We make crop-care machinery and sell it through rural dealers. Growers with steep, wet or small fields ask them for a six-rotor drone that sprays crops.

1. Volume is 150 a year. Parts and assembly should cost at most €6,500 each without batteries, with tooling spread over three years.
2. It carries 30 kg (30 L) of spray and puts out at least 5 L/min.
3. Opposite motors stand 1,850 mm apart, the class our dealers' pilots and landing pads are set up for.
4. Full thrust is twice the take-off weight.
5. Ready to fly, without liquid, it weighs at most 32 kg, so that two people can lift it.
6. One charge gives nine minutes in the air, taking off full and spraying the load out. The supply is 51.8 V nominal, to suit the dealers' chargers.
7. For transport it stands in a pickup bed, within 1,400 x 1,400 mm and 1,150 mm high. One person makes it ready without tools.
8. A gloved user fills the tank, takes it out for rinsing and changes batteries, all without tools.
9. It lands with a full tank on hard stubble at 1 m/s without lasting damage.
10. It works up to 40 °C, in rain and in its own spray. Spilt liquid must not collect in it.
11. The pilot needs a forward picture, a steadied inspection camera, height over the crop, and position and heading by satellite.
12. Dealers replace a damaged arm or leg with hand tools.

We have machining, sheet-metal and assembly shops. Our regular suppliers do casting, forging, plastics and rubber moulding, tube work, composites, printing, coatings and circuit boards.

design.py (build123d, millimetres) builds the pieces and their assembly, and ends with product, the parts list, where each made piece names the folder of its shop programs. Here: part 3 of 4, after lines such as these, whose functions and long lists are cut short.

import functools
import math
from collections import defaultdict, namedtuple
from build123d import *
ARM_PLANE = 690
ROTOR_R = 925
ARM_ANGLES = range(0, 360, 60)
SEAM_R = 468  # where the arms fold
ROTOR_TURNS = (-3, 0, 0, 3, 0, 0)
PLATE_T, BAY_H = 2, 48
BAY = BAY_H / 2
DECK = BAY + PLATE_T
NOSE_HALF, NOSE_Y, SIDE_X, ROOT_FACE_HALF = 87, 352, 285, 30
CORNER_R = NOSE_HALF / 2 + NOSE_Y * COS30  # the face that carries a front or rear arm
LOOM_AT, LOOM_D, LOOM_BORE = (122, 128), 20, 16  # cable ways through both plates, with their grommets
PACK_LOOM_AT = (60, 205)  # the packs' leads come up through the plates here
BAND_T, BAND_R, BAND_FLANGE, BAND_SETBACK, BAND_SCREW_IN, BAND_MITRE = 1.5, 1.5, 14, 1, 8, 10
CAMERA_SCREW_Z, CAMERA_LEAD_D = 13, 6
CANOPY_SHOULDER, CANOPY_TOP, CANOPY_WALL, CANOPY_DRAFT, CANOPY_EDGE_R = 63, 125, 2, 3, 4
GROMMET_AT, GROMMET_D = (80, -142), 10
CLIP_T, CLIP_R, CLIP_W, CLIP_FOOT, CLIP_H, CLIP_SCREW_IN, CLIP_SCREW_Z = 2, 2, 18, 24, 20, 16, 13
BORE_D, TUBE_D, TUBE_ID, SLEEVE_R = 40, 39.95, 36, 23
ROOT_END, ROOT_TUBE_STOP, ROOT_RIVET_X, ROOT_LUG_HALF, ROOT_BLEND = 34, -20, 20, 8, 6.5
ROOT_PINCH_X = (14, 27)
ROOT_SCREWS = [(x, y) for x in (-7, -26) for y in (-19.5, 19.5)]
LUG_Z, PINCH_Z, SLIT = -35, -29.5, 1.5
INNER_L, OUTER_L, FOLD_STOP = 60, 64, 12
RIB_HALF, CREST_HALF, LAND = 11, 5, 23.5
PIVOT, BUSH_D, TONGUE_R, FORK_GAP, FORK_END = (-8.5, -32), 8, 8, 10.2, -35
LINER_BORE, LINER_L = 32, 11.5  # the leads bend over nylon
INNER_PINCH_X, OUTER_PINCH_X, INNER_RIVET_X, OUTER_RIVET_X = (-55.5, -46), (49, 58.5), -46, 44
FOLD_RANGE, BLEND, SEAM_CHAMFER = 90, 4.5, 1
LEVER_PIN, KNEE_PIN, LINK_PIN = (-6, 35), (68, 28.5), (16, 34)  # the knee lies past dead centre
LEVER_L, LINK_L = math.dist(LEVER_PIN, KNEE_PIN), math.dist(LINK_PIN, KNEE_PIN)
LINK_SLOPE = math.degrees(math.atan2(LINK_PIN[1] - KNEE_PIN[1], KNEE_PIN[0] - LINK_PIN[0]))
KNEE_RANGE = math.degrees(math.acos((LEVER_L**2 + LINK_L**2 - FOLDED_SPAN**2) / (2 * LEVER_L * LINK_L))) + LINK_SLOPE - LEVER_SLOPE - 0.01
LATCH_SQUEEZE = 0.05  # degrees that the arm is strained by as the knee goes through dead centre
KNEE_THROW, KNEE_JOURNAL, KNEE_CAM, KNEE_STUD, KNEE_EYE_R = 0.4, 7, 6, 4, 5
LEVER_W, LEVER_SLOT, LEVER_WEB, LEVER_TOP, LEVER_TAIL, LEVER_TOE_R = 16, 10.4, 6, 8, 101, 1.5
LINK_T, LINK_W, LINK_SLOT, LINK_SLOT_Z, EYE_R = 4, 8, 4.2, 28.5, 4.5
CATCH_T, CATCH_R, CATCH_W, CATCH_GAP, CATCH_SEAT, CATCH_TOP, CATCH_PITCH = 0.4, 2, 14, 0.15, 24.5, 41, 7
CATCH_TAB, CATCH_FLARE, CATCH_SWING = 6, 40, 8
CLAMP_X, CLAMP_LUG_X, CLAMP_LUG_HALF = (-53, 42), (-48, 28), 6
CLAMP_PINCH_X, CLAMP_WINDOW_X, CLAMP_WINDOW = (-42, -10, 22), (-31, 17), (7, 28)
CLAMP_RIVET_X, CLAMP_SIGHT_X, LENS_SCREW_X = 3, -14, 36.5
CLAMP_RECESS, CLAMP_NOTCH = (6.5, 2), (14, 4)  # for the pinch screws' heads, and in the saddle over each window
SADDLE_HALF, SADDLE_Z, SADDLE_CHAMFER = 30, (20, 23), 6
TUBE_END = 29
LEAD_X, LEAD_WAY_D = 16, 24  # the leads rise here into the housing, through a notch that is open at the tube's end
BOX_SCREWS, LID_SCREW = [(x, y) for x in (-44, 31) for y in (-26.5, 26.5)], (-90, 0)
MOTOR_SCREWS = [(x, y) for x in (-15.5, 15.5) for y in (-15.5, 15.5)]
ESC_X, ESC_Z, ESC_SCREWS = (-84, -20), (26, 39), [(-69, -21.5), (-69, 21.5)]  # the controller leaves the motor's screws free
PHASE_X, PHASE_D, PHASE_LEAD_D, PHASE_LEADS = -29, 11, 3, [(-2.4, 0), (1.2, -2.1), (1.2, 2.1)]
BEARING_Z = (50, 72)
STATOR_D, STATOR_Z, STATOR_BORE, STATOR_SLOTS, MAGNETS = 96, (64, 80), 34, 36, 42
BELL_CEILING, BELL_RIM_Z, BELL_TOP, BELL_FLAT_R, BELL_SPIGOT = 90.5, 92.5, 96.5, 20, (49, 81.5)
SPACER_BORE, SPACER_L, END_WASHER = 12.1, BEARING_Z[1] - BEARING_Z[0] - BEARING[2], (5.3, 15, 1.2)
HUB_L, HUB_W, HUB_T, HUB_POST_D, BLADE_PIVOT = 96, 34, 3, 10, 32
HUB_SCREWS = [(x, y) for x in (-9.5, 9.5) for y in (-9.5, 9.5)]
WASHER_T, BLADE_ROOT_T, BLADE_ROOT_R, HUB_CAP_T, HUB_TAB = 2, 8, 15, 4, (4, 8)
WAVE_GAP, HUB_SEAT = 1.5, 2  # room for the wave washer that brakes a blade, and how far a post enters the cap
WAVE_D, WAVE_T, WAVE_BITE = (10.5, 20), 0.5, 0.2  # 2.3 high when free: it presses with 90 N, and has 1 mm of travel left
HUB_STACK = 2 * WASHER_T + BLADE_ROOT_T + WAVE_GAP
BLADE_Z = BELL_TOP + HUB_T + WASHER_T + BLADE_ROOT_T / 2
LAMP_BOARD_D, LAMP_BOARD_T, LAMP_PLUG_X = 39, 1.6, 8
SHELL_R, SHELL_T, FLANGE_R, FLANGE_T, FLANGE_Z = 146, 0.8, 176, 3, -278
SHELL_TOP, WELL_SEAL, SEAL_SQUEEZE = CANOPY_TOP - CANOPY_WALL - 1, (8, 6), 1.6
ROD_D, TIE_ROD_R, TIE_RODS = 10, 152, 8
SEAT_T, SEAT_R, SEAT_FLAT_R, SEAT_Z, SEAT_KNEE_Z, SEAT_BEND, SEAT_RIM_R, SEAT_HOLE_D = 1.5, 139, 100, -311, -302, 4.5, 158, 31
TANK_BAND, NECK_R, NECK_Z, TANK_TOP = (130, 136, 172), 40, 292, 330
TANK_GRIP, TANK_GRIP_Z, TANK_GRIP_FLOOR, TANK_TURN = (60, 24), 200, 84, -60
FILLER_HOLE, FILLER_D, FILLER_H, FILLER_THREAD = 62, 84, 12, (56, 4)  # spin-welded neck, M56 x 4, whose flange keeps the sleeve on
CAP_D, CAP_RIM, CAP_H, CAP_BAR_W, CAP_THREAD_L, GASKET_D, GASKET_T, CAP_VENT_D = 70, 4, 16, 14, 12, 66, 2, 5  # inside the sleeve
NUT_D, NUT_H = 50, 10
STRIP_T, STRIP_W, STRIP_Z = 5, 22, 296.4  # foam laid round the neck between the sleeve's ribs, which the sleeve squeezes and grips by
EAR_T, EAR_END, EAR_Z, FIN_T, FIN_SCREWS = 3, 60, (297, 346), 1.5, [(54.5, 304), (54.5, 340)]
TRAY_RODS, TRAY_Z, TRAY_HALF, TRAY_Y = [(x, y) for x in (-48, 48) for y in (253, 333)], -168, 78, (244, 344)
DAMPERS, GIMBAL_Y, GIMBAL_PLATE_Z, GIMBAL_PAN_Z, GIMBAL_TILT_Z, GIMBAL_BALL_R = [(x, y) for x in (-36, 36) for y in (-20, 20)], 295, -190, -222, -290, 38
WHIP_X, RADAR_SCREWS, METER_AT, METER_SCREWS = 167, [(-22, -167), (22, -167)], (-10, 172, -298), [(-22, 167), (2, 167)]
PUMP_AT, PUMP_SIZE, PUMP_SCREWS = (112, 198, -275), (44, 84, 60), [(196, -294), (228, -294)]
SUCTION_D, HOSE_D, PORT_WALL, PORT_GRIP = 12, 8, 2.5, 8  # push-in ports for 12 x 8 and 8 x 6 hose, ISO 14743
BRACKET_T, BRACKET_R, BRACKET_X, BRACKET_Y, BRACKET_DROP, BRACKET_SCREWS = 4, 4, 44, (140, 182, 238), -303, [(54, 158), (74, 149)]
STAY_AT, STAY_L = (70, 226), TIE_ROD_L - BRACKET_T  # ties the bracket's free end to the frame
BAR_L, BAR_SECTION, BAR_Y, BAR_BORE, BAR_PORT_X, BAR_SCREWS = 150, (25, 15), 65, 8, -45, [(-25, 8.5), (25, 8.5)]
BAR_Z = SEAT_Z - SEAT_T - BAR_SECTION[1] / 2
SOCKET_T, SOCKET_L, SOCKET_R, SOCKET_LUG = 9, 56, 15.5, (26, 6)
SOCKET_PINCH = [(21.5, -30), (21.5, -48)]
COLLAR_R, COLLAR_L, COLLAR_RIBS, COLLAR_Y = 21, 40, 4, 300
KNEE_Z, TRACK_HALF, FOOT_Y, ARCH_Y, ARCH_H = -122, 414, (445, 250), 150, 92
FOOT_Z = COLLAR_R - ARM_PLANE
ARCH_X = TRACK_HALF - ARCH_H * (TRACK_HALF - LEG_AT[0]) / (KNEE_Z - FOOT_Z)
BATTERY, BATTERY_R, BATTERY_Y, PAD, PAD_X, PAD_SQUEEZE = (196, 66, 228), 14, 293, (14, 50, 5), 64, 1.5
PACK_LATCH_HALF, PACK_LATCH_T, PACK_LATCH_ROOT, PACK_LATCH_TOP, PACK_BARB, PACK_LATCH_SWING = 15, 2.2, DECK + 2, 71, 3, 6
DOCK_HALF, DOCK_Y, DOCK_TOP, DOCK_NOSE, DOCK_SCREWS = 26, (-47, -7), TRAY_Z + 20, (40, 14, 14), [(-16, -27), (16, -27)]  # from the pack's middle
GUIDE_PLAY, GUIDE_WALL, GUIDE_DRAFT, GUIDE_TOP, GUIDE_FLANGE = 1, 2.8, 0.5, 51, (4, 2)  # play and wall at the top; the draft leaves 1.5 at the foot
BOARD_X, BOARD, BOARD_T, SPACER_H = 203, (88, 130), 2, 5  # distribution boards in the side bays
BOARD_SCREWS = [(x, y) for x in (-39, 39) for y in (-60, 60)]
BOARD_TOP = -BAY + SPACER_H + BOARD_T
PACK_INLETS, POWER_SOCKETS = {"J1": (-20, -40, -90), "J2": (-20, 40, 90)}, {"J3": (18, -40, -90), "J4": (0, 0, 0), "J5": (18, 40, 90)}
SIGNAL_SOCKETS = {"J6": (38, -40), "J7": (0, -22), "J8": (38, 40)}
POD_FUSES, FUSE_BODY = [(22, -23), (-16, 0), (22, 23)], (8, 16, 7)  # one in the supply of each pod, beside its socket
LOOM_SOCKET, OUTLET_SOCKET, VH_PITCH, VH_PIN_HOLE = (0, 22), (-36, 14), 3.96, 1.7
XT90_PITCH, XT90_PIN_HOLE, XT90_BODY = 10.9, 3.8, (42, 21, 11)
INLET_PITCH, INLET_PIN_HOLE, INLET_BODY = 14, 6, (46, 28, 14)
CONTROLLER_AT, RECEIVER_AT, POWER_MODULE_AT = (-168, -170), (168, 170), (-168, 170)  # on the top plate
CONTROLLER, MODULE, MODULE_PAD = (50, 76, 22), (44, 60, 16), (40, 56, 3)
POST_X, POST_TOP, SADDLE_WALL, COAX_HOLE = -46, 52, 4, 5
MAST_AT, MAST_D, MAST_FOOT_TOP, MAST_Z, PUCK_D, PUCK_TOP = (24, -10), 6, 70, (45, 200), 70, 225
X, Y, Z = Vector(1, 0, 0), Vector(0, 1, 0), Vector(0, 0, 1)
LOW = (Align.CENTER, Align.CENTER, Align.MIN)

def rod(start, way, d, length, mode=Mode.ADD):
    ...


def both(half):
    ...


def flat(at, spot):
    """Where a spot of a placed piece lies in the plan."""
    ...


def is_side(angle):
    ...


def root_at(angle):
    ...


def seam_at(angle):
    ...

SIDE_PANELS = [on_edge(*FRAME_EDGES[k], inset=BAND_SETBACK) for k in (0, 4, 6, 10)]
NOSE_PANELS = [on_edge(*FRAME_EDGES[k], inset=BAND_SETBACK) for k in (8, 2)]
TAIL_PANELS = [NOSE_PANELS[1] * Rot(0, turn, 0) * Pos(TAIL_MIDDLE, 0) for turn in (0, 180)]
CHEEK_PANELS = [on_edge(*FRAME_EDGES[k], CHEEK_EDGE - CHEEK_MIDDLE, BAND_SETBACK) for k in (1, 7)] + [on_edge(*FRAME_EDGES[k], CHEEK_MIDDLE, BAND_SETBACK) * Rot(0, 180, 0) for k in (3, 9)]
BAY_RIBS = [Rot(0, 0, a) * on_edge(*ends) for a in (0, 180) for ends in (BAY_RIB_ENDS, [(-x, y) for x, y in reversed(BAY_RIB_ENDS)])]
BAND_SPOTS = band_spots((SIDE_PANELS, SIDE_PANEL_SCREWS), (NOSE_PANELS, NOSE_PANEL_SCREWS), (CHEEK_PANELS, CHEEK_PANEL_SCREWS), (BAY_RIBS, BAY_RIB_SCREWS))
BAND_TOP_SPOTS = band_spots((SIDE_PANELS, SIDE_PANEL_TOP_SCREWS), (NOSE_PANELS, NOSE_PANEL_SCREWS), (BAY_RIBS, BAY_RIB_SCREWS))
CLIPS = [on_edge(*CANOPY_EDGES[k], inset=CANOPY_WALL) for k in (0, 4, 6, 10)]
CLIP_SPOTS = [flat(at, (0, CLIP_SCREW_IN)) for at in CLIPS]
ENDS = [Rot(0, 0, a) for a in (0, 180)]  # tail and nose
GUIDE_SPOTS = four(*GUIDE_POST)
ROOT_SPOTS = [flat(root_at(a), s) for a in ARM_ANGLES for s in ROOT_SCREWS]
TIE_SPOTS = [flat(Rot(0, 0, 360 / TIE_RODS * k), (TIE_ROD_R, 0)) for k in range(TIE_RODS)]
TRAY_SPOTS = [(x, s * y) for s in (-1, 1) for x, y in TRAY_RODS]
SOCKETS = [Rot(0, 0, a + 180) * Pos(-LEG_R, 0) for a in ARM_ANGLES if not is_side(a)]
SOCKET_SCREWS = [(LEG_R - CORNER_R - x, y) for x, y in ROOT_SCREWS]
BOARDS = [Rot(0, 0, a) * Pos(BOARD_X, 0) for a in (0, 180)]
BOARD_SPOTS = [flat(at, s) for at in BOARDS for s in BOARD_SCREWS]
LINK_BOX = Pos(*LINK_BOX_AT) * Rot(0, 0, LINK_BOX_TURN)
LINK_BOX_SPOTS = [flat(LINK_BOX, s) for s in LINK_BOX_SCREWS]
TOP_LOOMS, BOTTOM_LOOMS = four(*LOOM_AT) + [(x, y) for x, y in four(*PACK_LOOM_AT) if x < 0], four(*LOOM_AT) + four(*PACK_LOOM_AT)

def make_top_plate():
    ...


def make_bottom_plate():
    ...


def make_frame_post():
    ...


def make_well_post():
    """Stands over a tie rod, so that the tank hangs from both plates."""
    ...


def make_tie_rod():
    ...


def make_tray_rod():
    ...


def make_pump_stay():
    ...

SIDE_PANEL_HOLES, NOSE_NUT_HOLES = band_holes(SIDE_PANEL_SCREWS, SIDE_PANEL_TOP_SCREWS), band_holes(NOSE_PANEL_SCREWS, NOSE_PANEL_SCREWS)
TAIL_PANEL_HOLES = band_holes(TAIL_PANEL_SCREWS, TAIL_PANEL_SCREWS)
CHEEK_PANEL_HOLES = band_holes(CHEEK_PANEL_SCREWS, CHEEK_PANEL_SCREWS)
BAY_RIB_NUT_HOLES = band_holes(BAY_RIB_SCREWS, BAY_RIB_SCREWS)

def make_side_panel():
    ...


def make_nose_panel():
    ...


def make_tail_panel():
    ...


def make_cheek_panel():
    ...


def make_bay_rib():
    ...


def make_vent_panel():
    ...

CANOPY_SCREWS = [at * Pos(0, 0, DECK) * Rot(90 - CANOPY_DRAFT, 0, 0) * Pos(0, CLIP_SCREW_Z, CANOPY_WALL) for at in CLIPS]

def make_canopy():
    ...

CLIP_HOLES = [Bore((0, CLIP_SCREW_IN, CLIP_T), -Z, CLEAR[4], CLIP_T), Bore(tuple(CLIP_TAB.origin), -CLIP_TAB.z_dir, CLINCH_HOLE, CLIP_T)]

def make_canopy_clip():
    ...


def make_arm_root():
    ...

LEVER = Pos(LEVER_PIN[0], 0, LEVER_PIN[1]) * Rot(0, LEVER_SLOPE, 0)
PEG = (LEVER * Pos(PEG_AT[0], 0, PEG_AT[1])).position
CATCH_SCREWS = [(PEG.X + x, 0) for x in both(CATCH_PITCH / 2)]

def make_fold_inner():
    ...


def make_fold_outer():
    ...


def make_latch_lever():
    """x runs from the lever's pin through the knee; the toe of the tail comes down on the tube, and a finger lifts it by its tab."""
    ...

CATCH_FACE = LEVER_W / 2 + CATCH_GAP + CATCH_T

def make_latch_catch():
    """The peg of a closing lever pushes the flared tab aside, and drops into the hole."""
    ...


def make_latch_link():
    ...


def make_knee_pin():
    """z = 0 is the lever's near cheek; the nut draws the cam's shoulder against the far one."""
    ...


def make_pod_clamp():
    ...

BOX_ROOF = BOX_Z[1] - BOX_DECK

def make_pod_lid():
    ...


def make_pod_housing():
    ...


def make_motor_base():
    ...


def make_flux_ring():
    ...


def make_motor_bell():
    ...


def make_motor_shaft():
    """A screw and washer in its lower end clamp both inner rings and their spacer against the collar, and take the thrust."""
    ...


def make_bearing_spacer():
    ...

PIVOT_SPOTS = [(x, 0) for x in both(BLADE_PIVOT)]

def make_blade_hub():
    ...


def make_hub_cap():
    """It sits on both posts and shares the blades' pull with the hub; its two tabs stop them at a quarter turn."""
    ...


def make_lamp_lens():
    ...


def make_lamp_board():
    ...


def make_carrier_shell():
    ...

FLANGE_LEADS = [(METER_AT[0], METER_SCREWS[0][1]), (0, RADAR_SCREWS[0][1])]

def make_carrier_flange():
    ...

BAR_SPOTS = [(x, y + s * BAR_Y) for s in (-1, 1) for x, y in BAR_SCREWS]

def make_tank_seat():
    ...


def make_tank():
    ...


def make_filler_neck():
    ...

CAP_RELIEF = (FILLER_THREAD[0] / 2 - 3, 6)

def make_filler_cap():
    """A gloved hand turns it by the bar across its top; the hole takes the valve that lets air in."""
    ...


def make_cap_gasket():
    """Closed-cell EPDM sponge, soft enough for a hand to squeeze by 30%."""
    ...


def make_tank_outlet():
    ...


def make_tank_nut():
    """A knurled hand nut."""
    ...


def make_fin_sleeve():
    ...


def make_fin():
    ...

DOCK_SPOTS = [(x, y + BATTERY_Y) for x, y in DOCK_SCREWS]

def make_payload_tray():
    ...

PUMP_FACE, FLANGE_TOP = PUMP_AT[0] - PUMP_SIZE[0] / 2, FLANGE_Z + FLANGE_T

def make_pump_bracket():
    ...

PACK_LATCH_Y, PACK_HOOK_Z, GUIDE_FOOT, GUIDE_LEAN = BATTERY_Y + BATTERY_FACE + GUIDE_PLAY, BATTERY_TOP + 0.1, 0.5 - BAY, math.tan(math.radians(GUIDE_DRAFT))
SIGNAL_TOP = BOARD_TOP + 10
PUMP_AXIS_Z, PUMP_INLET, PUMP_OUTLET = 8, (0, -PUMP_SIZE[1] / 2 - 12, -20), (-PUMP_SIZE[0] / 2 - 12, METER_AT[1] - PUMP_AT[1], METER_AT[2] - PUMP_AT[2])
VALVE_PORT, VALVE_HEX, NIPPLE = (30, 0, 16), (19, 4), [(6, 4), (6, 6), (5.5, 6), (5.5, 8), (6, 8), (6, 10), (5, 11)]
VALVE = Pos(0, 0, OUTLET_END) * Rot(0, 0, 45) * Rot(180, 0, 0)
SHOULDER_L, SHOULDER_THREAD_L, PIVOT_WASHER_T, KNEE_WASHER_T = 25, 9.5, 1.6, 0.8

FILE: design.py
def ring(bore, outside, high):
    with BuildPart() as part:
        Cylinder(outside / 2, high, align=LOW)
        if bore:
            Hole(bore / 2)
    return part.part


def wave_washer():
    """Bowed to one wave, with its crown on the blade's washer."""
    bow = WAVE_GAP + WAVE_BITE - WAVE_T
    radius = (WAVE_D[1] ** 2 / 4 + bow**2) / (2 * bow)
    with BuildPart() as washer:
        rod((0, -WAVE_D[1], radius + WAVE_T), Y, 2 * (radius + WAVE_T), 2 * WAVE_D[1])
        rod((0, -WAVE_D[1], radius + WAVE_T), Y, 2 * radius, 2 * WAVE_D[1], Mode.SUBTRACT)
        add(ring(*WAVE_D, 2 * WAVE_GAP), mode=Mode.INTERSECT)
    return washer.part


# ================================================================ putting it together
AIR = Pos(0, 0, ARM_PLANE)
places, bodies, joins = defaultdict(list), {"frame": []}, []
joints, stops, loops, drives, limbs = [], [], [], [], []


def put(piece, at=Pos(), body="frame"):
    """Places a copy, and gives its name."""
    places[piece].append(AIR * at)
    copy = f"{piece}-{len(places[piece])}"
    bodies.setdefault(body, []).append(copy)
    return copy


def point(at, *spot):
    return [round(v, 3) for v in (AIR * at * Pos(*spot or (0, 0, 0))).position]


def heading(at, way):
    return [round(v, 6) for v in (at * Pos(way)).position - at.position]


def facing(spot, way):
    return Plane(spot, z_dir=way).location


def step(copies, way=Z, travel=40, at=Pos()):
    return {"put": [copies] if isinstance(copies, str) else copies, "from": heading(at, way), "travel": travel}


def group(name, steps):
    return {"group": name, "steps": steps}


def fasten(piece, spots, way, at=Pos(), body="frame", travel=14):
    """A step that puts one fastener on each spot, its head toward that way."""
    return step([put(piece, at * facing(spot, way), body) for spot in spots], way, travel, at)


def level(spots, z):
    return [(x, y, z) for x, y in spots]


def riveted(at, x, body, saddled=False):
    piece, y = ("Saddle rivet", SLEEVE_R + SADDLE_WALL) if saddled else ("Tube rivet", SLEEVE_R)
    return [fasten(piece, [(x, s * y, 0)], s * Y, at, body) for s in (-1, 1)]


def pinched(piece, at, xs, half, body="frame"):
    return fasten(piece, [(x, -half, PINCH_Z) for x in xs], -Y, at, body, 22)


def hinge(name, on, moves, at, spot, axis, **more):
    joints.append({"name": name, "type": "hinge", "on": on, "moves": moves, "at": point(at, *spot), "axis": heading(at, axis), **more})


def nutted(piece, at, holes):
    """A sheet piece as a group, with a clinch nut pressed in from behind each hole."""
    sheet = put(piece, at)
    steps = [step(sheet)]
    for way in dict.fromkeys(tuple(h.along) for h in holes):
        steps.append(fasten("Clinch nut", [Vector(h.at) + h.along * h.depth for h in holes if tuple(h.along) == way], Vector(way), at, travel=4))
        joins.extend([nut, sheet, "press"] for nut in steps[-1]["put"])
    return group(sheet.lower(), steps)


def grommeted(plate, spots, z):
    grommets = [put("Loom grommet", Pos(x, y, z)) for x, y in spots]
    joins.extend([grommet, plate, "snap"] for grommet in grommets)
    return step(grommets, Z, 8)

def fit_frame():
    """The two plates with all that lies between them."""
    steps = [step(put("Bottom plate", Pos(0, 0, -DECK))), grommeted("Bottom plate-1", BOTTOM_LOOMS, -DECK), step([put("Arm root", root_at(a)) for a in ARM_ANGLES], Z, 70),
             fasten("Screw M4x10", level([flat(root_at(a), s) for a in ARM_ANGLES if is_side(a) for s in ROOT_SCREWS], -DECK), -Z),
             step([put("Leg socket", Pos(0, 0, -DECK) * at) for at in SOCKETS], -Z),
             fasten("Screw M4x20", level([flat(at, s) for at in SOCKETS for s in SOCKET_SCREWS], -DECK - SOCKET_T), -Z, travel=24)]
    camera, nose = Pos(0, BAND_SETBACK - NOSE_Y), nutted("Nose panel", NOSE_PANELS[0], NOSE_NUT_HOLES)
    nose["steps"] += [step(put("Nose camera", camera), -Y), fasten("Screw M3x6", [(0, BAND_T, z) for z in both(CAMERA_SCREW_Z)], Y, camera)]
    panels = [nose] + [nutted("Tail panel", at, TAIL_PANEL_HOLES) for at in TAIL_PANELS] + [nutted("Side panel", at, SIDE_PANEL_HOLES) for at in SIDE_PANELS]
    for piece, at in zip(["Vent panel"] + ["Cheek panel"] * 3, CHEEK_PANELS):
        panels.append(nutted(piece, at, [h for h in CHEEK_PANEL_HOLES if heading(at, h.along)[2] > 0]))
    for at in BAY_RIBS:
        panels.append(nutted("Bay rib", at, BAY_RIB_NUT_HOLES))
        panels[-1]["steps"].append(fasten("Panel grommet", [(0, 0, 0)], Y, at, travel=8))
        joins.append([*panels[-1]["steps"][-1]["put"], *panels[-1]["steps"][0]["put"], "snap"])
    steps += [s for panel in panels for s in (panel, step("@" + panel["group"], Z, 60))] + [fasten("Screw M3x6", level(BAND_SPOTS, -DECK), -Z)]
    steps += [step([put("Frame post", Pos(x, y, -BAY)) for x, y in CLIP_SPOTS + GUIDE_SPOTS], Z, 60), fasten("Screw M4x10", level(CLIP_SPOTS + GUIDE_SPOTS, -DECK), -Z)]
    for side, at in zip(("right", "left"), BOARDS):
        board, top = put("Distribution board", at * Pos(0, 0, BOARD_TOP - BOARD_T)), at * Pos(0, 0, BOARD_TOP)
        plugs = [put(piece, top * Pos(x, y) * Rot(0, 0, turn)) for piece, sockets in (("Inlet plug", PACK_INLETS), ("Power plug", POWER_SOCKETS)) for x, y, turn in sockets.values()]
        plugs += [put("Signal plug", top * Pos(spot)) for spot in SIGNAL_SOCKETS.values()] + [put("Loom plug", top * Pos(LOOM_SOCKET)), put("Outlet plug", top * Pos(OUTLET_SOCKET))]
        plugs += [put("Pod fuse", top * Pos(spot)) for spot in POD_FUSES]
        spacers = [put("Board spacer", at * Pos(x, y, -BAY)) for x, y in BOARD_SCREWS]
        joins.extend([part, board, "solder"] for part in plugs + spacers)
        steps += [group(f"{side} board", [step(board), step(plugs), step(spacers, -Z)]), step(f"@{side} board", Z, 55)]
    steps.append(fasten("Screw M3x8", level(BOARD_SPOTS, -DECK), -Z))
    steps += [step(put("Data link", LINK_BOX * Pos(0, 0, -DECK)), -Z), fasten("Screw M3x8", level(LINK_BOX_SPOTS, -BAY), Z)]
    steps += [step([put("Tray rod", Pos(x, y, TRAY_Z)) for x, y in TRAY_SPOTS] + [put("Pump stay", Pos(*STAY_AT, -DECK - STAY_L))], -Z),
              fasten("Screw M4x10", level(TRAY_SPOTS + [STAY_AT], -BAY), Z)]
    steps += [step([put("Well post", Pos(x, y, -BAY)) for x, y in TIE_SPOTS], Z, 60), step(put("Top plate", Pos(0, 0, BAY))), grommeted("Top plate-1", TOP_LOOMS, BAY),
              fasten("Screw M4x10", level(ROOT_SPOTS, DECK), Z), fasten("Screw M3x6", level(BAND_TOP_SPOTS, DECK), Z)]
    return steps + [step([put("Tie rod", Pos(x, y, FLANGE_TOP)) for x, y in TIE_SPOTS], -Z), fasten("Cap screw M5x65", level(TIE_SPOTS, DECK), Z, travel=70)]


def fit_carrier():
    """The well that holds the tank, with the spray gear under it, and the two trays."""
    shell, seal = put("Carrier shell", Pos(0, 0, FLANGE_Z)), put("Well seal", Pos(0, 0, CANOPY_TOP - CANOPY_WALL + SEAL_SQUEEZE - WELL_SEAL[1]))
    joins.extend([shell, other, "glue"] for other in ("Bottom plate-1", "Top plate-1", seal))  # a bead of sealant at each plate
    steps, seat = [step(shell, -Z, SHELL_TOP - FLANGE_Z + 10), step(seal, Z, 10)], [step(put("Tank seat"))]
    for name, y in zip(("front bar", "rear bar"), both(BAR_Y)):
        nozzles = [step(put("Nozzle", Plane((s * BAR_L / 2, y, BAR_Z), x_dir=-Z, z_dir=s * X).location), s * X, 14) for s in (-1, 1)]
        seat += [group(name, [step(put("Spray bar", Pos(0, y, BAR_Z))), *nozzles]), step("@" + name, -Z)]
    seat.append(fasten("Screw M4x8", level(BAR_SPOTS, SEAT_Z), Z))
    port = BAR_SECTION[0] / 2
    seat += [fasten("Hose fitting", [(BAR_PORT_X, y + port, BAR_Z) for y in both(BAR_Y)], Y), fasten("Hose fitting", [(BAR_PORT_X, BAR_Y - port, BAR_Z)], -Y),
             fasten("Bar plug", [(BAR_PORT_X, -BAR_Y - port, BAR_Z)], -Y)]
    case, rotor = put("Pump case", Pos(PUMP_AT)), put("Pump rotor", Pos(PUMP_AT), "pump")
    hinge("pump", "frame", "pump", Pos(PUMP_AT), (0, 0, PUMP_AXIS_Z), Y)
    drives.append({"joint": "pump", "by": [case, rotor], "rated": 0.2, "peak": 0.45, "speed": 18000})
    flange = [step(put("Carrier flange", Pos(0, 0, FLANGE_Z))),
              step([put("Height radar", Pos(0, 0, FLANGE_Z)), put("Flow meter", Pos(METER_AT))], -Z), fasten("Screw M4x8", level(RADAR_SCREWS + METER_SCREWS, FLANGE_TOP), Z),
              fasten("Whip antenna", [(x, 0, FLANGE_Z) for x in both(WHIP_X)], -Z), fasten("Antenna nut", [(x, 0, FLANGE_TOP) for x in both(WHIP_X)], Z),
              step(put("Pump bracket")), fasten("Screw M4x16", level(BRACKET_SCREWS, FLANGE_TOP + BRACKET_T), Z), fasten("Locknut M4", level(BRACKET_SCREWS, FLANGE_Z), -Z),
              step([case, rotor], X, 50), fasten("Screw M4x10", [(PUMP_FACE - BRACKET_T, y, z) for y, z in PUMP_SCREWS], -X)]
    steps += [group("flange", flange), step("@flange", -Z, 50), fasten("Screw M4x12", level([STAY_AT], FLANGE_TOP), -Z),
              group("seat", seat), step("@seat", -Z, 60), fasten("Screw M5x12", level(TIE_SPOTS, FLANGE_Z - SEAT_T), -Z)]
    for name, end in zip(("tail tray", "nose tray"), ENDS):
        tray, pads = put("Payload tray", end * Pos(0, 0, TRAY_Z - PLATE_T)), [put("Battery pad", end * Pos(x, BATTERY_Y, TRAY_Z)) for x in both(PAD_X)]
        joins.extend([pad, tray, "glue"] for pad in pads)
        steps += [group(name, [step(tray), step(pads + [put("Pack plug", end * Pos(0, BATTERY_Y))]), fasten("Screw M4x10", level(DOCK_SPOTS, TRAY_Z - PLATE_T), -Z, end)]), step("@" + name, -Z)]
    steps += [fasten("Screw M4x10", level(TRAY_SPOTS, TRAY_Z - PLATE_T), -Z)]
    at = Pos(0, GIMBAL_Y)
    dampers = [put("Gimbal damper", at * Pos(x, y, GIMBAL_PLATE_Z)) for x, y in DAMPERS]
    base, yoke, ball = put("Gimbal base", at), put("Gimbal yoke", at, "yoke"), put("Gimbal camera", at * Pos(0, 0, GIMBAL_TILT_Z), "camera")
    joins.extend([damper, other, "snap"] for damper in dampers for other in ("Payload tray-1", base))
    hinge("gimbal pan", "frame", "yoke", at, (0, 0, GIMBAL_PAN_Z), Z, range=[-150, 150])
    hinge("gimbal tilt", "yoke", "camera", at, (0, 0, GIMBAL_TILT_Z), X, range=[-90, 25])
    drives.extend([{"joint": "gimbal pan", "by": [base, yoke], "rated": 0.15, "peak": 0.3, "speed": 90}, {"joint": "gimbal tilt", "by": [yoke, ball], "rated": 0.1, "peak": 0.2, "speed": 90}])
    return steps + [step(dampers, -Z, 12), step([base, yoke, ball], -Z, 15)]


def fit_skids():
    steps = []
    for side, turn, sockets in (("right", 0, (1, 4)), ("left", 180, (2, 3))):
        at = Rot(0, 0, turn)
        skid = put("Skid", at)
        spots = [(TRACK_HALF, -COLLAR_Y, FOOT_Z), (ARCH_X, 0, FOOT_Z + ARCH_H), (TRACK_HALF, COLLAR_Y, FOOT_Z)]
        collars = [put("Skid collar", at * facing(spot, Y)) for spot in spots]
        joins.extend([[collar, skid, "press"] for collar in collars] + [[f"Leg socket-{k}", skid, "clamp"] for k in sockets])
        steps += [group(f"{side} skid", [step(skid), {"put": collars, "along": skid}]), step(f"@{side} skid", -Z, 65)]
    return steps + [fasten("Cap screw M3x12", [(x, -SOCKET_LUG[1], z - DECK) for x, z in SOCKET_PINCH], -Y, at) for at in SOCKETS]


def fit_electrics():
    """The packs' guides and the control modules."""
    guides, seals = [put("Pack guide", end) for end in ENDS], [put("Guide seal", end * Pos(0, 0, GUIDE_TOP)) for end in ENDS]
    joins.extend([seal, guide, "glue"] for seal, guide in zip(seals, guides))
    steps = [step(guides, Z, 60), fasten("Screw M4x35", level(GUIDE_SPOTS, GUIDE_TOP), Z, travel=38), step(seals, Z, 10)]
    spots = {"Flight controller": CONTROLLER_AT, "Heading receiver": RECEIVER_AT, "Power module": POWER_MODULE_AT}
    pads = [put("Module pad", Pos(*spot, DECK)) for spot in spots.values()]
    modules = [put(name, Pos(*spot, DECK + MODULE_PAD[2])) for name, spot in spots.items()]
    joins.extend([pad, other, "glue"] for pad, module in zip(pads, modules) for other in (module, "Top plate-1"))
    return steps + [step(pads), step(modules)]


def fit_canopy():
    """It comes off only for repairs: tank and packs are lifted out, the puck's lead is unplugged, and the rim rises past the puck."""
    clips = [nutted("Canopy clip", at * Pos(0, 0, DECK), CLIP_HOLES[1:]) for at in CLIPS]
    steps = [s for clip in clips for s in (clip, step("@" + clip["group"]))] + [fasten("Screw M4x12", level(CLIP_SPOTS, DECK + CLIP_T), Z)]
    canopy, grommet = put("Canopy"), put("Canopy grommet", Pos(*GROMMET_AT, CANOPY_TOP))
    joins.append([grommet, canopy, "snap"])
    return steps + [step(canopy, Z, 210), step(grommet, Z, 12)] + [fasten("Screw M3x6", [(0, 0, 0)], Z, at) for at in CANOPY_SCREWS]


def fit_packs():
    """A thumb pushes the guide's tongue aside, and the pack comes out by its handle, off its socket and through the canopy."""
    steps = []
    for k, (name, end) in enumerate(zip(("tail pack", "nose pack"), ENDS), 1):
        at, latch, guide = end * Pos(0, BATTERY_Y), f"{name} latch", f"Pack guide-{k}"
        pack, half = put("Battery", at, name), PACK_LATCH_HALF + 0.5
        limbs.append({"name": latch, "of": guide, "box": [[-half, PACK_LATCH_Y - 2 * PACK_BARB, PACK_LATCH_ROOT + 0.5], [half, PACK_LATCH_Y + PACK_LATCH_T + 0.5, PACK_LATCH_TOP + 1]],
                      "at": point(end, 0, PACK_LATCH_Y + PACK_LATCH_T / 2, PACK_LATCH_ROOT), "axis": heading(end, -X), "range": [0, PACK_LATCH_SWING]})
        joints.append({"name": name, "type": "slide", "on": "frame", "moves": name, "at": point(at), "axis": [0, 0, 1], "range": [0, BATTERY[2] + 20], "comes_out": True,
                       "after": {latch: PACK_LATCH_SWING}, "holds_by": "hand"})
        stops.append({"joint": name, "at": 0, "between": [pack, f"Pack plug-{k}"]})
        steps.append(step(pack, Z, BATTERY[2] + 40))
    return steps


def fit_tank():
    """It drops in through the canopy with its valve; the hand nut holds it down, and the hose's elbow snaps on."""
    at, neck_top = Rot(0, 0, TANK_TURN), TANK_TOP + FILLER_H
    tank, neck, outlet = put("Tank", at), put("Filler neck", Pos(0, 0, TANK_TOP)), put("Tank outlet")
    foam, valve, elbow = put("Neck strip", Pos(0, 0, STRIP_Z)), put("Outlet valve", VALVE), put("Hose elbow", VALVE)
    joins.extend([[elbow, valve, "snap"], [neck, tank, "weld"], [outlet, tank, "weld"]])  # both fittings are spin-welded
    fins = [at * Rot(0, 0, a) for a in range(0, 360, 90)]
    steps = [step(tank), step(foam), step(neck), step(outlet, -Z), step(valve, -Z, 14)] + [step(put("Fin sleeve", fin * Rot(0, 0, 45)), X + Y, 30, fin) for fin in fins]
    steps.append(step([put("Fin", fin * Pos(0, FIN_T / 2) * Rot(90, 0, 0)) for fin in fins], Z, 70))
    for fin in fins:
        steps += [fasten(piece, [(x, s * (FIN_T / 2 + EAR_T), z) for x, z in FIN_SCREWS], s * Y, fin) for piece, s in (("Cap screw M3x12", -1), ("Locknut M3", 1))]
    shut = Pos(0, 0, neck_top + 0.7 * GASKET_T)
    gasket, cap, vent = put("Cap gasket", Pos(0, 0, neck_top)), put("Filler cap", shut, "cap"), put("Vent valve", shut * Pos(0, 0, -CAP_RELIEF[1] - CAP_THREAD_L), "cap")
    joins.extend([[gasket, neck, "rests"], [vent, cap, "press"]])
    joints.append({"name": "filler cap", "type": "screw", "on": "frame", "moves": "cap", "at": point(Pos(0, 0, neck_top)), "axis": [0, 0, 1], "pitch": FILLER_THREAD[1], "range": [0, 1530], "comes_out": True})
    return [group("tank", steps), step("@tank", Z, 470), step(put("Tank nut", Pos(0, 0, SEAT_Z - SEAT_T - NUT_H)), -Z, 30),
            step(elbow, -Z, 12), step(gasket), group("cap", [step(cap), step(vent, -Z, 12)]), step("@cap")]


def fit_motor(n, pod):
    """Base, bearings and stator on the arm; bell, shaft, ring and magnets on the rotor."""
    arm, rotor, spun = f"arm {n}", f"rotor {n}", pod * Rot(0, 0, 90 + ROTOR_TURNS[n - 1])
    base, stator = put("Motor base", pod, arm), put("Stator", pod, arm)
    bearings = [[put("Bearing outer ring", pod * Pos(0, 0, z), arm), put("Bearing inner ring", pod * Pos(0, 0, z), rotor)] for z in BEARING_Z]
    bell, shaft, flux_ring, magnets = (put(piece, spun, rotor) for piece in ("Motor bell", "Motor shaft", "Flux ring", "Magnet set"))
    spacer = put("Bearing spacer", pod * Pos(0, 0, BEARING_Z[1] - SPACER_L), rotor)
    joins.extend([[stator, base, "glue"], [shaft, bell, "press"], [flux_ring, bell, "glue"], [magnets, flux_ring, "glue"]]
                 + [join for outer, inner in bearings for join in ([outer, base, "press"], [inner, shaft, "press"])])
    hinge(rotor, arm, rotor, pod, (0, 0, BEARING_Z[1]), Z if n % 2 == 0 else -Z)
    drives.append({"joint": rotor, "by": [stator, magnets], "rated": 4.5, "peak": 8, "speed": 25200})
    return [group(f"bell {n}", [step(bell), step(shaft, -Z, 20), step(flux_ring, -Z, 10), step(magnets, -Z, 25)]),
            group(f"motor {n}", [step(base), step(bearings[1], Z, 12), step(stator, Z, 24), step(f"@bell {n}", Z, 45), step(spacer, -Z, 30), step(bearings[0], -Z, 16),
                                 fasten("Shaft washer", [(0, 0, BEARING_Z[0])], -Z, pod, rotor), fasten("Screw M5x12", [(0, 0, BEARING_Z[0] - END_WASHER[2])], -Z, pod, rotor, 18)])]


def fit_pod(n, pod):
    """The controller's leads hang out through lid and clamp; they are drawn along the tube, and plug into the board."""
    arm = f"arm {n}"
    housing, esc = put("Pod housing", pod, arm), put("Speed controller", pod, arm)
    lid, grommet = put("Pod lid", pod * Pos(0, 0, SADDLE_Z[1]), arm), put("Panel grommet", pod * Pos(LEAD_X, 0, SADDLE_Z[1]), arm)
    bush = put("Phase bush", pod * Pos(PHASE_X, 0, BOX_ROOF), arm)
    joins.extend([[grommet, lid, "snap"], [bush, housing, "press"], [bush, f"Motor base-{n}", "press"]])
    return fit_motor(n, pod) + [group(f"lid {n}", [step(lid), step(grommet, Z, 8)]), group(f"pod {n}", [
        step(housing), step(f"@motor {n}", Z, 20), fasten("Screw M4x10", level(MOTOR_SCREWS, BOX_ROOF), -Z, pod, arm, 32), step(bush, -Z, 32), step(esc, -Z, 34),
        fasten("Screw M3x12", level(ESC_SCREWS, ESC_Z[1]), -Z, pod, arm, 28), step(f"@lid {n}", -Z, 10), fasten("Screw M3x8", level([LID_SCREW], SADDLE_Z[1]), -Z, pod, arm),
        step(put("Pod clamp", pod, arm), -Z, 10), fasten("Cap screw M3x12", level(BOX_SCREWS, SADDLE_Z[0]), -Z, pod, arm)])]


def fit_propeller(n, pod):
    """The hub is centred on the shaft; bell and propeller are each balanced to G6.3 on that diameter."""
    rotor, hub = f"rotor {n}", pod * Rot(0, 0, 90 + ROTOR_TURNS[n - 1]) * Pos(0, 0, BELL_TOP)
    steps = [step(put("Blade hub", hub, rotor)), fasten("Screw M4x8", level(HUB_SCREWS, HUB_T), Z, hub, rotor),
             fasten("Shaft washer", [(0, 0, HUB_T)], Z, hub, rotor), fasten("Screw M5x12", [(0, 0, HUB_T + END_WASHER[2])], Z, hub, rotor)]
    joins.append([steps[-1]["put"][0], f"Motor shaft-{n}", "glue"])  # thread-locked; it carries the thrust only, and the four M4 the torque
    lower, upper = ([put("Blade washer", hub * Pos(x, y, z), rotor) for x, y in PIVOT_SPOTS] for z in (HUB_T, HUB_T + WASHER_T + BLADE_ROOT_T))
    waves = [put("Wave washer", hub * Pos(x, y, HUB_T + HUB_STACK - WAVE_GAP), rotor) for x, y in PIVOT_SPOTS]
    cap, blades = put("Hub cap", hub * Pos(0, 0, HUB_T + HUB_STACK), rotor), []
    for side, turn, washer in zip("ab", (180, 0), upper):
        name, at = f"blade {n}{side}", hub * Rot(0, 0, turn) * Pos(BLADE_PIVOT, 0, BLADE_Z - BELL_TOP)
        blades.append(put("Blade CW" if n % 2 else "Blade CCW", at, name))
        hinge(name, rotor, name, at, (0, 0, 0), Z, range=[-90, 90], holds_by=[washer, blades[-1]])
        stops.extend({"joint": name, "at": end, "between": [blades[-1], cap]} for end in (-90, 90))
    return steps + [step(lower, Z, 18), step(blades, Z, 18), step(upper, Z, 8), step(waves, Z, 6), step(cap, Z, 16), fasten("Screw M6x16", level(PIVOT_SPOTS, HUB_T + HUB_STACK + HUB_CAP_T), Z, hub, rotor, 18)]


def fit_arm(n, angle):
    arm, root, seam, pod = f"arm {n}", root_at(angle), seam_at(angle), Rot(0, 0, angle) * Pos(ROTOR_R, 0)
    kind, mast = "Side" if is_side(angle) else "Corner", angle == 300
    steps = fit_pod(n, pod)

    outer, tube = put("Fold outer", seam, arm), put("Outer tube", seam, arm)
    bush = put("Fold bush", seam * facing((PIVOT[0], -CREST_HALF, PIVOT[1]), Y), arm)
    link = put("Latch link", seam * Pos(LINK_PIN[0], LINK_T / 2, LINK_PIN[1]) * Rot(0, LINK_SLOPE, 0) * Rot(90, 0, 0), f"link {n}")
    link_pin = put("Link pin", seam * facing((LINK_PIN[0], -CREST_HALF, LINK_PIN[1]), Y), arm)
    liners = [put("Fold liner", seam * facing(s * (FOLD_STOP - LINER_L) * X, s * X), body) for s, body in ((-1, "frame"), (1, arm))]
    catch = put("Latch catch", seam * Pos(PEG.X, 0), arm)
    lamp = pod * Rot(0, 90, 0)
    lamp_board, lens = put("Lamp board", lamp * Pos(0, 0, TUBE_END), arm), put("Lamp lens", lamp, arm)
    joins.append([lamp_board, lens, "glue"])  # a bead of silicone seals the lamp
    steps.append(group(f"lamp {n}", [step(lens), step(lamp_board, -X, 12, pod)]))
    steps.append(group(arm, [
        step(outer), step(bush, -Y, 16, seam), step(liners[1], -X, 32, seam), step(tube, X, 60, seam), *riveted(seam, OUTER_RIVET_X, arm), pinched("Cap screw M3x20", seam, OUTER_PINCH_X, RIB_HALF, arm),
        step(catch, Z, 10), fasten("Screw M3x4", level(CATCH_SCREWS, CATCH_SEAT + CATCH_T), Z, seam, arm), step(link, Z, 15), step(link_pin, -Y, 14, seam),
        step(f"@pod {n}", X, 130, pod), *riveted(pod, CLAMP_RIVET_X, arm), pinched("Cap screw M3x10", pod, CLAMP_PINCH_X, CLAMP_LUG_HALF - CLAMP_RECESS[1], arm),
        step(f"@lamp {n}", X, 24, pod), *[fasten("Screw M3x5", [(LENS_SCREW_X, s * SLEEVE_R, 0)], s * Y, pod, arm) for s in (-1, 1)]]))

    stub, inner = put(f"{kind} inner tube", root), put("Fold inner", seam)
    steps += [step(stub, X, 60, root), step(inner, X, 55, seam), step(liners[0], X, 15, seam),
              pinched("Cap screw M3x16", root, ROOT_PINCH_X, ROOT_LUG_HALF), pinched("Cap screw M3x20", seam, INNER_PINCH_X, RIB_HALF)]
    if kind == "Side":
        post, antenna = put("Antenna post", seam), put("Heading antenna", seam * Pos(POST_X, 0, POST_TOP))
        lead_bush = put("Antenna bush", seam * Pos(POST_X, 0, TUBE_ID / 2))
        joins.extend([[antenna, post, "glue"], [lead_bush, inner, "glue"]])
        steps += [step(lead_bush, Z, 10), step(post), step(antenna, Z, 15)]
    if mast:
        foot, pole, puck = put("Mast foot", root), put("Mast", root * Pos(*MAST_AT, MAST_Z[0])), put("Satellite puck", root * Pos(*MAST_AT, PUCK_TOP))
        joins.extend([[pole, foot, "glue"], [puck, pole, "glue"]])
        steps += [step(foot, Z, 45), step(pole, Z, 30), step(puck, Z, 30)]
    steps += riveted(root, ROOT_RIVET_X, "frame", mast) + riveted(seam, INNER_RIVET_X, "frame", kind == "Side")

    pivot, stack = seam * Pos(PIVOT[0], 0, PIVOT[1]), RIB_HALF + PIVOT_WASHER_T
    steps += [step(f"@{arm}", X, 20, seam), *[fasten("Washer M6", [(0, s * RIB_HALF, 0)], s * Y, pivot) for s in (-1, 1)],
              fasten("Pivot screw", [(0, -stack, 0)], -Y, pivot, travel=38), fasten("Locknut M5", [(0, stack, 0)], Y, pivot)]
    latch, shut = f"lever {n}", seam * LEVER
    knee = shut * Pos(LEVER_L, -LEVER_W / 2, KNEE_THROW) * Rot(90, 0, 0)
    lever, lever_pin = put("Latch lever", shut, latch), put("Lever pin", shut * facing((0, -LEVER_W / 2, 0), Y), latch)
    steps += [step(lever, Z, 25), step(lever_pin, -Y, 20, seam), step(put("Knee pin", knee, latch), -Y, 26, seam),
              fasten("Washer M4", [(0, 0, -LEVER_W)], -Z, knee, latch), fasten("Locknut M4", [(0, 0, -LEVER_W - KNEE_WASHER_T)], -Z, knee, latch)]
    joins.extend([[f"Arm root-{n}", stub, "clamp"], [inner, stub, "clamp"], [outer, tube, "clamp"], [f"Pod clamp-{n}", tube, "clamp"], [bush, outer, "press"],
                  [link_pin, outer, "press"], [lever_pin, lever, "press"], [liners[0], inner, "glue"], [liners[1], outer, "glue"]])
    root_z, freed = CATCH_SEAT + CATCH_T + CATCH_R, {f"catch {n}": CATCH_SWING}
    limbs.append({"name": f"catch {n}", "of": catch, "box": [[-CATCH_W, LEVER_W / 2, root_z], [CATCH_W, CATCH_FACE + CATCH_TAB, CATCH_TOP + CATCH_TAB]],
                  "at": point(seam, PEG.X, CATCH_FACE - CATCH_T / 2, root_z), "axis": heading(seam, -X), "range": [0, CATCH_SWING]})
    joints.insert(0, {"name": f"fold {n}", "type": "hinge", "on": "frame", "moves": arm, "at": point(seam, PIVOT[0], 0, PIVOT[1]), "axis": heading(seam, Y), "range": [-LATCH_SQUEEZE, FOLD_RANGE], "after": freed})
    hinge(f"lever {n}", "frame", f"lever {n}", seam, (LEVER_PIN[0], 0, LEVER_PIN[1]), -Y)
    hinge(f"link {n}", f"lever {n}", f"link {n}", seam, (KNEE_PIN[0], 0, KNEE_PIN[1]), -Y, range=[0, KNEE_RANGE], after=freed, holds_by=[catch, lever])
    loops.append({"between": [f"link {n}", arm], "at": point(seam, LINK_PIN[0], 0, LINK_PIN[1]), "axis": heading(seam, Y)})
    stops.extend({"joint": f"fold {n}", "at": end, "between": [outer, inner]} for end in (0, FOLD_RANGE))
    stops.extend([{"joint": f"link {n}", "at": 0, "between": [lever, tube]}, {"joint": f"link {n}", "at": KNEE_RANGE, "between": [outer, inner]}])  # the fold's stop ends the link's travel
    return steps + fit_propeller(n, pod)


def lead(d, colour, *way):
    return {"d": d, "finish": f"{colour} rubber", "through": list(way)}


def via(spot, way, at=Pos(), body="frame", aside=0):
    """A point of a lead, with its direction; aside shifts it level to the left."""
    way = Vector(way).normalized()
    spot = Vector(spot) + (Z.cross(way).normalized() * aside if aside else Vector())
    return [body, point(at, *spot), heading(at, way)]


def route(*spots, at=Pos()):
    """Points of a lead on the frame: (x, y, z) follows the run, ((x, y, z), direction) is given."""
    points = [Vector(s if len(s) == 3 else s[0]) for s in spots]
    ways = [Vector(s[1]) if len(s) == 2 else (points[k + 1] - points[k]).normalized() + (points[k] - points[k - 1]).normalized() for k, s in enumerate(spots)]
    return [via(p, w, at) for p, w in zip(points, ways)]


SLACK_START, SLACK_PITCH, SLACK_SWING, SLACK_WAVES = 66, 48, 11.5, 7  # the leads snake in the outer tube, and pay out 40 mm as it folds

POLES = (("red", -1), ("black", 1))  # seen from behind a plug's socket, plus lies on the right


def plug_end(board, socket, size, aside):
    x, y, turn = socket
    return via((size[0] - 4, 0, BOARD_TOP + size[2] / 2), X, board * Pos(x, y) * Rot(0, 0, turn), aside=aside)


def arm_leads(n, angle):
    """Supply and signal to one pod, its three phases and its lamp."""
    arm, root, seam, pod = f"arm {n}", root_at(angle), seam_at(angle), Rot(0, 0, angle) * Pos(ROTOR_R, 0)
    board, off = BOARDS[90 < angle < 270], (angle + 90) % 180 - 90
    power, signal, s = {-60: ("J3", "J6", -1), 0: ("J4", "J7", 1), 60: ("J5", "J8", 1)}[off]

    def onward(aside):
        bay = [via((-6, s * 150, -4), (-0.6, s * 0.8, 0), board, aside=aside), via((-60, 0, 0), X, root, aside=aside)] if off else []
        slack = [via((SLACK_START + SLACK_PITCH * k, 0, SLACK_SWING * (-1)**k), X, seam, arm, aside) for k in range(SLACK_WAVES)]
        return bay + [via((-20, 0, 0), X, root, aside=aside), via((-25, 0, -4), X, seam, aside=aside), via((25, 0, -4), X, seam, arm, aside), *slack, via((-55, 0, -4), X, pod, arm, aside)]

    def rise(y, wide):
        """Up through the lid's grommet and back to the controller."""
        return [via(spot, way, pod, arm) for spot, way in (((-8, y, -10 - wide), X), ((LEAD_X + 1 + wide, y, 15), Z), ((-1, y, 33 + wide), -X), ((ESC_X[1], y, 33 + wide), -X))]

    leads = [lead(5.5, colour, plug_end(board, POWER_SOCKETS[power], XT90_BODY, side * XT90_PITCH / 2), *onward(side * 2.9), *rise(side * 2.9, 0)) for colour, side in POLES]
    x, y = SIGNAL_SOCKETS[signal]
    turn = via((x - 6, y + s * 40, 8), (-0.2, s, 0), board) if off else via((x + 24, y + 8, 10), (1, 0.3, 0), board)
    leads.append(lead(3, "grey", via((x, y, SIGNAL_TOP), Z, board), turn, *onward(-s * 7.6), *rise(0, 4)))
    leads += [lead(PHASE_LEAD_D, "black", via((PHASE_X + dx, dy, ESC_Z[1]), Z, pod, arm), via((PHASE_X + dx, dy, STATOR_Z[0]), Z, pod, arm)) for dx, dy in PHASE_LEADS]
    leads.append(lead(2, "black", *(via(spot, way, pod, arm) for spot, way in (((ESC_X[1], 9, 35), X), ((5, 8, 35), X), ((LEAD_X + 1, 6.5, 26), -Z), ((LEAD_X + 1, 6.5, 4), -Z), ((TUBE_END, 0, -LAMP_PLUG_X), X)))))
    return leads


DOCK_FACE, DOCK_LEAD_Z, RIB_WAY = BATTERY_Y + DOCK_Y[0], (TRAY_Z + DOCK_TOP) / 2, BAY_RIBS[0].position


def battery_leads():
    """From each pack's socket a pair rises behind the pack to either board."""
    leads, (x, y) = [], PACK_LOOM_AT
    for end in ENDS:
        for s, turn, name in ((1, 0, "J2"), (-1, 180, "J1")):
            for colour, side in POLES:
                hole = (s * x, y - s * side * 3.7)
                leads.append(lead(7, colour, plug_end(end * Rot(0, 0, turn) * Pos(BOARD_X, 0), PACK_INLETS[name], INLET_BODY, side * INLET_PITCH / 2),
                                  via((s * 160, 152, -4), (-s * 0.6, 0.8, 0), end, aside=side * 4), via((s * RIB_WAY.X, RIB_WAY.Y, 0), (-s, 0.12, 0), end, aside=side * 3.7),
                                  *route(((*hole, -BAY), -Z), ((*hole, -45), -Z), ((s * 14 - side * 5, y + 10, DOCK_LEAD_Z + 32), -Z), ((s * 14 - side * 5, DOCK_FACE, DOCK_LEAD_Z), Y), at=end)))
    return leads

def frame_leads():
    lx, ly = LOOM_AT
    deck = DECK + MODULE_PAD[2] + 8
    cx, cy = CONTROLLER_AT
    right, back = cx + CONTROLLER[0] / 2, cy + CONTROLLER[1] / 2  # the controller's two rows of sockets
    near = RECEIVER_AT[1] - MODULE[1] / 2
    puck = (root_at(300) * Pos(*MAST_AT, PUCK_TOP - 14)).position
    sma = [(LINK_BOX * Pos(x, 59, -DECK - 16)).position for x in (14, 30)]
    box_way = Vector(heading(LINK_BOX, -Y))
    box_side = [(LINK_BOX * Pos(-38, y, -DECK - 16)).position for y in (-20, -8, 6, 18, 30)]
    box_in = Vector(heading(LINK_BOX, X))
    outlet, loom = Vector(BOARD_X + OUTLET_SOCKET[0], OUTLET_SOCKET[1], SIGNAL_TOP), Vector(BOARD_X, LOOM_SOCKET[1], SIGNAL_TOP)
    px, py = 5.5 - PACK_LOOM_AT[0], PACK_LOOM_AT[1]
    gimbal = (GIMBAL_Y - 29, GIMBAL_PLATE_Z - PLATE_T / 2)
    beside_rod = TIE_ROD_R + 2
    runs = [
        # signal looms from both boards to the flight controller
        (5, [(loom, Z), ((BOARD_X, 0, 13), -Y), ((198, -36, 15), (0, -1, 0.2)), ((192, -66, 30), (-0.2, -1, 0.4)), (160, -118, 38), (85, -160, 37), ((0, -172, 37), -X), (-85, -156, 37), ((right, cy + 24, deck), -X)]),
        (5, [((-loom.X, -loom.Y, loom.Z), Z), ((-198, -56, 24), (0, -0.8, 1)), ((-192, -95, 38), -Y), ((cx - 18, back, deck), -Y)]),
        # left outlet to the power module, and that to the controller, the heading receiver and the gimbal
        (5, [((-outlet.X, -outlet.Y, outlet.Z), Z), ((-170, 8, 12), Y), ((-184, 38, 16), (-0.3, 1, 0.3)), ((-188, 64, 30), (0, 1, 0.5)), ((cx - 12, near, deck), Y)]),
        (4, [((cx, near, deck), -Y), ((-176, 0, 46), -Y), ((cx - 8, back, deck), -Y)]),
        (4, [((cx + MODULE[0] / 2, near + 16, deck + 4), X), (-88, 162, 44), ((0, 168, 44), X), (88, 162, 44), ((RECEIVER_AT[0] - MODULE[0] / 2, near + 16, deck), X)]),
        (4, [((cx + MODULE[0] / 2, near + 26, deck), X), (-lx - 2, ly + 22, 46), ((-lx, ly + 4, 20), -Z), ((-lx, ly + 4, -35), -Z), (-95, 180, -90), (-45, 215, -170), ((-20, *gimbal), Y)]),
        # heading receiver to the controller, and the gimbal's video and commands to the data link
        (3, [((RECEIVER_AT[0] + 12, near, deck), -Y), ((178, 0, 50), -Y), (160, -115, 50), (88, -178, 48), ((0, -192, 48), -X), ((right, cy - 18, deck), -X)]),
        (3, [((20, *gimbal), -Y), (45, 212, -170), (100, 175, -85), (165, 130, -36), ((192, 20, -36), -Y), (box_side[4], box_in)]),
        # each pack reports its current, charge and temperature to the controller
        (3, [((0, DOCK_FACE, DOCK_LEAD_Z), -Y), (-12, 222, -130), ((px, py, -45), Z), ((px, py, 26), Z), (-75, 175, 44), (-152, 70, 42), ((-166, 0, 42), -Y), ((cx + 10, back, deck), -Y)]),
        (3, [((0, -DOCK_FACE, DOCK_LEAD_Z), Y), (-12, -222, -130), ((px, -py, -45), Z), ((px, -py, 26), Z), ((-80, -202, 40), -X), ((right, cy - 28, deck), -X)]),
        # right outlet to the pump
        (6, [(outlet, Z), ((162, 50, 15), Y), (142, 100, 14), ((lx, ly, -20), -Z), ((lx, ly, -60), -Z), ((PUMP_AT[0] + 8, 170, PUMP_AT[2] + PUMP_SIZE[2] / 2), -Z)]),
        # controller to flow meter and radar
        (3, [((cx + 2, back, deck), Y), ((-162, 0, 36), Y), (-142, 95, 44), ((-lx, ly - 4, 20), -Z), ((-lx, ly - 4, -35), -Z), (-55, 160, -160), ((*FLANGE_LEADS[0], -255), -Z), ((*FLANGE_LEADS[0], FLANGE_Z), -Z)]),
        (3, [((right, cy + 31, deck), X), (-lx - 5, -ly - 6, 40), ((-lx, -ly, 20), -Z), ((-lx, -ly, -35), -Z), (-65, -152, -70), ((-14, -162, -150), -Z), ((*FLANGE_LEADS[1], -265), -Z), ((*FLANGE_LEADS[1], FLANGE_Z), -Z)]),
        # data link: to the controller, the nose camera and its two whips
        (4, [(box_side[1], -box_in), (160, -110, -55), ((lx, -ly + 4, -30), Z), ((lx, -ly + 4, 25), Z), (92, -150, 45), ((0, -182, 43), -X), (-88, -170, 43), ((right, cy + 8, deck), -X)]),
        (3, [((0, BAND_SETBACK - NOSE_Y, 0), Y), ((16, -340, 0), X), ((82, -340, 0), X), ((119, -298, 4), Y), (104, -240, 8), ((98, -208, 7), Y), ((RIB_WAY.X, -RIB_WAY.Y, 5.5), (1, 0.12, 0)), ((132, -172, 9), Y), ((lx, -ly - 4, -20), -Z), ((lx, -ly - 4, -40), -Z), (165, -120, -62), (box_side[0], box_in)]),
        (2.5, [((WHIP_X, 0, FLANGE_Z + 9), Z), ((beside_rod, 12, -225), Z), ((beside_rod, 12, -90), Z), (182, -25, -45), (box_side[3], box_in)]),
        (2.5, [((-WHIP_X, 0, FLANGE_Z + 9), Z), ((-beside_rod, 12, -225), Z), ((-beside_rod, 14, -90), Z), ((-170, 0, -55), (-0.1, -1, 0.6)), (-158, -45, -36), (-115, -115, -36), ((0, -162, -36), X), (115, -115, -40), (box_side[2], box_in)]),
        # satellite puck: a plug-in lead to the controller through the canopy; its radio lead, and its supply down the mast, to the data link
        (4, [(puck + (-20, 8, 0), (-1, 0.6, -0.3)), (112, -225, 178), (90, -170, 150), ((*GROMMET_AT, 124), -Z), ((GROMMET_AT[0], GROMMET_AT[1] - 15, 110), -Y), (62, -198, 104), ((0, -212, 78), (-1, 0, -0.3)), (-95, -194, 54), ((right, cy - 8, deck), -X)]),
        (3, [(puck + (20, 8, 0), (1, 0.8, -0.4)), (232, -235, 125), (280, -125, 30), (308, -52, -2), ((316, -36, -24), -Z), (sma[0] - box_way * 12 + Z * 4, (0, -0.5, -1)), (sma[0], box_way)]),
        (2.5, [(puck + (5, 0, -28), (0.5, 0, -1)), (puck + (15, 0, -70), -Z), (puck + (6, 0, -115), -Z), (puck + (14, 2, -155), (0.3, 0.2, -1)), (puck + (36, 26, -205), -Z), (puck + (36, 28, -238), -Z), (212, -262, -42), (235, -170, -42),
               ((LINK_BOX * Pos(0, -50, -DECK - 16)).position, -box_way)]),
    ]
    leads = [lead(d, "black", *route(*spots)) for d, spots in runs]
    # heading antennas: down the post, along the inner tube and up to their receiver
    post, stub = SEAM_R + POST_X, POST_TOP - 10
    start = [((post, 0, stub), -Z), ((post, 0, 19), -Z), ((post - 12, 0, 9), -X), ((SIDE_X - 30, 0, 9), -X)]
    leads.append(lead(2.5, "black", *route(*start, (222, 28, 12), (202, 60, 26), (185, 98, 38), ((RECEIVER_AT[0], near, deck), Y))))
    leads.append(lead(2.5, "black", *route(*start, (222, -28, 12), (202, -60, 26), (170, -98, 44), (88, -142, 50), ((0, -162, 52), -X), (-88, -168, 50), ((MODULE[0] / 2 - RECEIVER_AT[0], -RECEIVER_AT[1], deck), -X), at=Rot(0, 0, 180))))
    return leads


def hoses():
    """The suction hose passes under the rear bar, clear of its nozzle's fan."""
    pump, meter, port = Vector(PUMP_AT), Vector(METER_AT), BAR_SECTION[0] / 2 + 14
    return [lead(SUCTION_D, "black", *route(((VALVE * Pos(VALVE_PORT)).position, heading(VALVE, X)), ((55, BAR_Y, -340), (0.6, 1, 0.1)), (90, 100, -320), (pump + PUMP_INLET, Y))),
            lead(HOSE_D, "black", *route((pump + PUMP_OUTLET, -X), (meter + 30 * X, -X))),
            lead(HOSE_D, "black", *route((meter - 30 * X, -X), ((-74, 140, -310), -Y), ((BAR_PORT_X, BAR_Y + port, BAR_Z), -Y))),
            lead(HOSE_D, "black", *route(((BAR_PORT_X, BAR_Y - port, BAR_Z), -Y), ((BAR_PORT_X, port - BAR_Y, BAR_Z), -Y)))]


def made(folder, material, finish, **more):
    return {"folder": folder, "material": material, "finish": finish, **more}


def bought(name, finish, grams, **more):
    return {"bought": name, "finish": finish, "grams": grams, **more}


def stainless(name):
    return {"bought": name, "finish": "stainless steel"}


def carbon_tube(length):
    return bought(f"carbon tube 40 x 36 x {length:.0f}, cut and drilled", CARBON, round(0.36 * length), material="carbon fibre")


ALLOY, SHEET = "aluminium 6061-T6", "aluminium 5052-H32"
BLACK, PAINT, PALE, RED, CARBON, BLACK_PLASTIC = "#141414 anodised", "#141414 paint", "#c9cac6 anodised", "#b0101f plastic", "#1b1b1c plastic", "#121212 plastic"
SIDE_STUB, CORNER_STUB, REACH = SEAM_R - SIDE_X, SEAM_R - CORNER_R, ROTOR_R - SEAM_R
GIMBAL = "gimbal camera 12 V 6 W, with direct-drive servo motors and encoders"
PUMP = "brushless motor 52 V 60 W with its driver and diaphragm pump head, 6 L/min, 3.5 bar, with 12 and 8 mm push-in ports"

if __name__ == "__main__":
    order = fit_frame() + fit_carrier() + fit_skids() + fit_electrics()
    for number, arm_angle in enumerate(ARM_ANGLES, 1):
        order += fit_arm(number, arm_angle)
    order += fit_canopy() + fit_tank() + fit_packs()

    def copies(piece, shape):
        return [at * shape for at in places[piece]]

    assembly = Compound(children=[
        *copies("Bottom plate", make_bottom_plate()),  # Bottom plate
        *copies("Top plate", make_top_plate()),  # Top plate
        *copies("Frame post", make_frame_post()),  # Frame post
        *copies("Well post", make_well_post()),  # Well post
        *copies("Arm root", make_arm_root()),  # Arm root
        *copies("Side panel", make_side_panel()),  # Side panel
        *copies("Nose panel", make_nose_panel()),  # Nose panel
        *copies("Tail panel", make_tail_panel()),  # Tail panel
        *copies("Cheek panel", make_cheek_panel()),  # Cheek panel
        *copies("Vent panel", make_vent_panel()),  # Vent panel
        *copies("Bay rib", make_bay_rib()),  # Bay rib
        *copies("Canopy", make_canopy()),  # Canopy
        *copies("Canopy clip", make_canopy_clip()),  # Canopy clip
        *copies("Fold inner", make_fold_inner()),  # Fold inner
        *copies("Fold outer", make_fold_outer()),  # Fold outer
        *copies("Latch lever", make_latch_lever()),  # Latch lever
        *copies("Latch link", make_latch_link()),  # Latch link
        *copies("Latch catch", make_latch_catch()),  # Latch catch
        *copies("Knee pin", make_knee_pin()),  # Knee pin
        *copies("Pod clamp", make_pod_clamp()),  # Pod clamp
        *copies("Pod lid", make_pod_lid()),  # Pod lid
        *copies("Pod housing", make_pod_housing()),  # Pod housing
        *copies("Motor base", make_motor_base()),  # Motor base
        *copies("Flux ring", make_flux_ring()),  # Flux ring
        *copies("Motor bell", make_motor_bell()),  # Motor bell
        *copies("Motor shaft", make_motor_shaft()),  # Motor shaft
        *copies("Bearing spacer", make_bearing_spacer()),  # Bearing spacer
        *copies("Blade hub", make_blade_hub()),  # Blade hub
        *copies("Hub cap", make_hub_cap()),  # Hub cap
        *copies("Lamp lens", make_lamp_lens()),  # Lamp lens
        *copies("Lamp board", make_lamp_board()),  # Lamp board
        *copies("Carrier shell", make_carrier_shell()),  # Carrier shell
        *copies("Carrier flange", make_carrier_flange()),  # Carrier flange
        *copies("Tie rod", make_tie_rod()),  # Tie rod
        *copies("Tank seat", make_tank_seat()),  # Tank seat
        *copies("Tank", make_tank()),  # Tank
        *copies("Filler neck", make_filler_neck()),  # Filler neck
        *copies("Filler cap", make_filler_cap()),  # Filler cap
        *copies("Cap gasket", make_cap_gasket()),  # Cap gasket
        *copies("Tank outlet", make_tank_outlet()),  # Tank outlet
        *copies("Tank nut", make_tank_nut()),  # Tank nut
        *copies("Fin sleeve", make_fin_sleeve()),  # Fin sleeve
        *copies("Fin", make_fin()),  # Fin
        *copies("Payload tray", make_payload_tray()),  # Payload tray
        *copies("Tray rod", make_tray_rod()),  # Tray rod
        *copies("Pump bracket", make_pump_bracket()),  # Pump bracket
        *copies("Pump stay", make_pump_stay()),  # Pump stay
